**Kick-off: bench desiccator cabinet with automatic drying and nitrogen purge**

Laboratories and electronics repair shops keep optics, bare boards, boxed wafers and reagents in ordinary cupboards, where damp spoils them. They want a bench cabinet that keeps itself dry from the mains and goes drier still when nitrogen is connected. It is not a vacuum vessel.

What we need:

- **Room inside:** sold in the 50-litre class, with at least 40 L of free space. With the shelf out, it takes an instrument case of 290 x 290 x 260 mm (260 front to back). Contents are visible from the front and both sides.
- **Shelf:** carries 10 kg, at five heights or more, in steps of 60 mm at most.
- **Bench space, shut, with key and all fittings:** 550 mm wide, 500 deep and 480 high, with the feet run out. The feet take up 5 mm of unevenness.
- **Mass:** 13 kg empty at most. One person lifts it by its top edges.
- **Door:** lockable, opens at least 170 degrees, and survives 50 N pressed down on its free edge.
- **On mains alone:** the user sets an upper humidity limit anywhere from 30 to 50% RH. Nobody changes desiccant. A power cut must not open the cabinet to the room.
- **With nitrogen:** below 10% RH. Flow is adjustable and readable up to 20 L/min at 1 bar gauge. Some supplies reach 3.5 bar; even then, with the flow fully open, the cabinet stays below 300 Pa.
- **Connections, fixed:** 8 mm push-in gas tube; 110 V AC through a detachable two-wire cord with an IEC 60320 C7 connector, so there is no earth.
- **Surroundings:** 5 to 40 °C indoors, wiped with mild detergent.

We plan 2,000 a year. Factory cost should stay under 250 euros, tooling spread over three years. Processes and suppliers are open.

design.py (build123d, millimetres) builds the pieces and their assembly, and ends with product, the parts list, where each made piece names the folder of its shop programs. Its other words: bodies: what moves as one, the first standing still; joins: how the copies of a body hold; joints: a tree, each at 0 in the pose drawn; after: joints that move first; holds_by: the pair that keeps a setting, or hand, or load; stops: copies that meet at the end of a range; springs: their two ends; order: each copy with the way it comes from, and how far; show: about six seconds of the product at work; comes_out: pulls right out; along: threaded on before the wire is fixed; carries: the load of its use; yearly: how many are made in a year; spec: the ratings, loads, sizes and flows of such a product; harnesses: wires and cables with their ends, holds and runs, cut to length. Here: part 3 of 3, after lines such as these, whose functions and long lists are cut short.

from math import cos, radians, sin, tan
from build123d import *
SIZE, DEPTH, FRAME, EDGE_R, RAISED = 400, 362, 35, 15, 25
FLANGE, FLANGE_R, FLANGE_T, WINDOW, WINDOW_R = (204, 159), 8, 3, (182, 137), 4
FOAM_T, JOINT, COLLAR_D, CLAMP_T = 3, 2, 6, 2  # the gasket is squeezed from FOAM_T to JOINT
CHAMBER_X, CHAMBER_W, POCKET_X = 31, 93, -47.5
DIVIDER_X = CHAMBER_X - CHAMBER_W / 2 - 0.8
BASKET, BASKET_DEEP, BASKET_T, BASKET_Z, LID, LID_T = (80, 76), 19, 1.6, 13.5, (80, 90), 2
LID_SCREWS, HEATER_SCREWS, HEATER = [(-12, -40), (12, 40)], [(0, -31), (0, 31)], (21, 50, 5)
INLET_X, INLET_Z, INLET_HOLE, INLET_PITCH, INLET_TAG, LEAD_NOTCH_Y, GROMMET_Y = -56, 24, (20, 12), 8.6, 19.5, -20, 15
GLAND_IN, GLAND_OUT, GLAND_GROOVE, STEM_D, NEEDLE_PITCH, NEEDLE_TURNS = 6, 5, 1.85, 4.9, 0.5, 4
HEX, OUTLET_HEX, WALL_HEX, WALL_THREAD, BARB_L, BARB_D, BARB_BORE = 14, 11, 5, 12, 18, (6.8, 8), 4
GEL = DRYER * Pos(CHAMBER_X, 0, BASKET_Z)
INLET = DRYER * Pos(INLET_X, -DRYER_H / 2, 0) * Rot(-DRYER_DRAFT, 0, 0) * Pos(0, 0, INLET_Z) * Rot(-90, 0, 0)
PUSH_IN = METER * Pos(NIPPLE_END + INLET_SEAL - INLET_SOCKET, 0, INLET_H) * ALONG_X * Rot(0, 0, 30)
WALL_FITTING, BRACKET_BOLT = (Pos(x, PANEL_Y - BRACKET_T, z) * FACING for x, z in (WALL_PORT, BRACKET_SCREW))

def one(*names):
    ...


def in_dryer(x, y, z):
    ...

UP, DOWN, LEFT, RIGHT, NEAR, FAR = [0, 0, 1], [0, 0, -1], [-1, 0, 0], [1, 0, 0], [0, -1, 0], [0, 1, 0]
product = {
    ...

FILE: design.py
    "harnesses": [
        {"name": "Mains", "after": "Board screw-1",
         "ends": {"inlet": {"on": "Mains inlet-1", "by": "solder", "at": (INLET * Pos(0, 0, INLET_TAG)).position, "out": UP, "row": NEAR, "pitch": INLET_PITCH},
                  "timer": {"board": "Timer board-1", "ref": "J1"}},
         "runs": [["inlet", 16.5, "timer"]],
         "wires": [["L", "inlet.1", "timer.1", "AWG20 brown 600 V", 1], ["N", "inlet.2", "timer.2", "AWG20 blue 600 V", 1]]},
        {"name": "Heater", "after": "Lid screw-1",
         "ends": {"heater": {"on": "Heater-1", "by": "lead", "at": (GEL * Pos(-HEATER[0] / 2, LEAD_NOTCH_Y, -LID_T - HEATER[2] / 2)).position, "out": NEAR, "row": UP, "pitch": 2.5},
                  "timer": {"board": "Timer board-1", "ref": "J2"}},
         "holds": {"notch": {"by": "glue", "on": "Dryer casing-1", "at": in_dryer(DIVIDER_X, LEAD_NOTCH_Y, 2.8), "along": NEAR}},
         "runs": [["heater", 39, "notch", 44, "timer"]],
         "wires": [["N", "heater.1", "timer.1", "AWG22 white silicone", 0.2], ["HEAT", "heater.2", "timer.2", "AWG22 white silicone", 0.2]]},
        {"name": "Humidistat", "after": "Shell screw-5",
         "ends": {"switch": {"on": "Humidistat-1", "by": "lead", "at": in_dryer(POCKET_X, GROMMET_Y, -JOINT - 10.5), "out": RIGHT, "row": FAR, "pitch": 1.4},
                  "timer": {"board": "Timer board-1", "ref": "J3", "fitted_in_place": True}},
         # silicone in the grommet's bore grips and seals the leads
         "holds": {"grommet": {"by": "Grommet-1", "at": in_dryer(POCKET_X, GROMMET_Y, -JOINT - FLANGE_T / 2), "along": RIGHT}},
         "runs": [["switch", 9, "grommet", 70, in_dryer(-38, 40, 9), "timer"]],
         "wires": [["WET", "switch.1", "timer.1", "AWG26 yellow", 0.005], ["+5V", "switch.2", "timer.2", "AWG26 yellow", 0.005]]},
    ],
    "spec": {
        "size": [441, None, RAISED + SIZE], "grams": 11500, "volts": 110, "watts": 22, "hot": {"Heater-1": 120}, "range_c": [5, 40],
        "bar": 3.5, "meets": ["N2"],
        "wetted": one("Push-in fitting", "Inlet washer", "Meter body", "Taper tube", "Ball float", "Ball stop", "Meter cover", "Needle", "Gland", "Outlet barb", "Hose", "Wall fitting",
                      *[f"{seat} O-ring" for seat in ("Tube", "Cover", "Stem", "Gland", "Outlet")]),
        "mates": [["Meter body-1", "G1/4"], ["Push-in fitting-1", "push-in 8"], ["Mains inlet-1", "IEC 60320 C8"]],
        "flows": [{"of": "nitrogen", "bar": 1, "in": (PUSH_IN * Pos(0, 0, 15)).position, "out": (WALL_FITTING * Pos(0, 0, 1 - WALL_THREAD)).position,
                   "open": {"valve": 360 * NEEDLE_TURNS, "float": 70}, "shut": {"valve": 0, "float": 70}}],
        "loads": [{"on": "Shelf-1", "newtons": 100, "way": DOWN}, {"in": "Meter cover-1", "bar": 3.5}],
    },
}
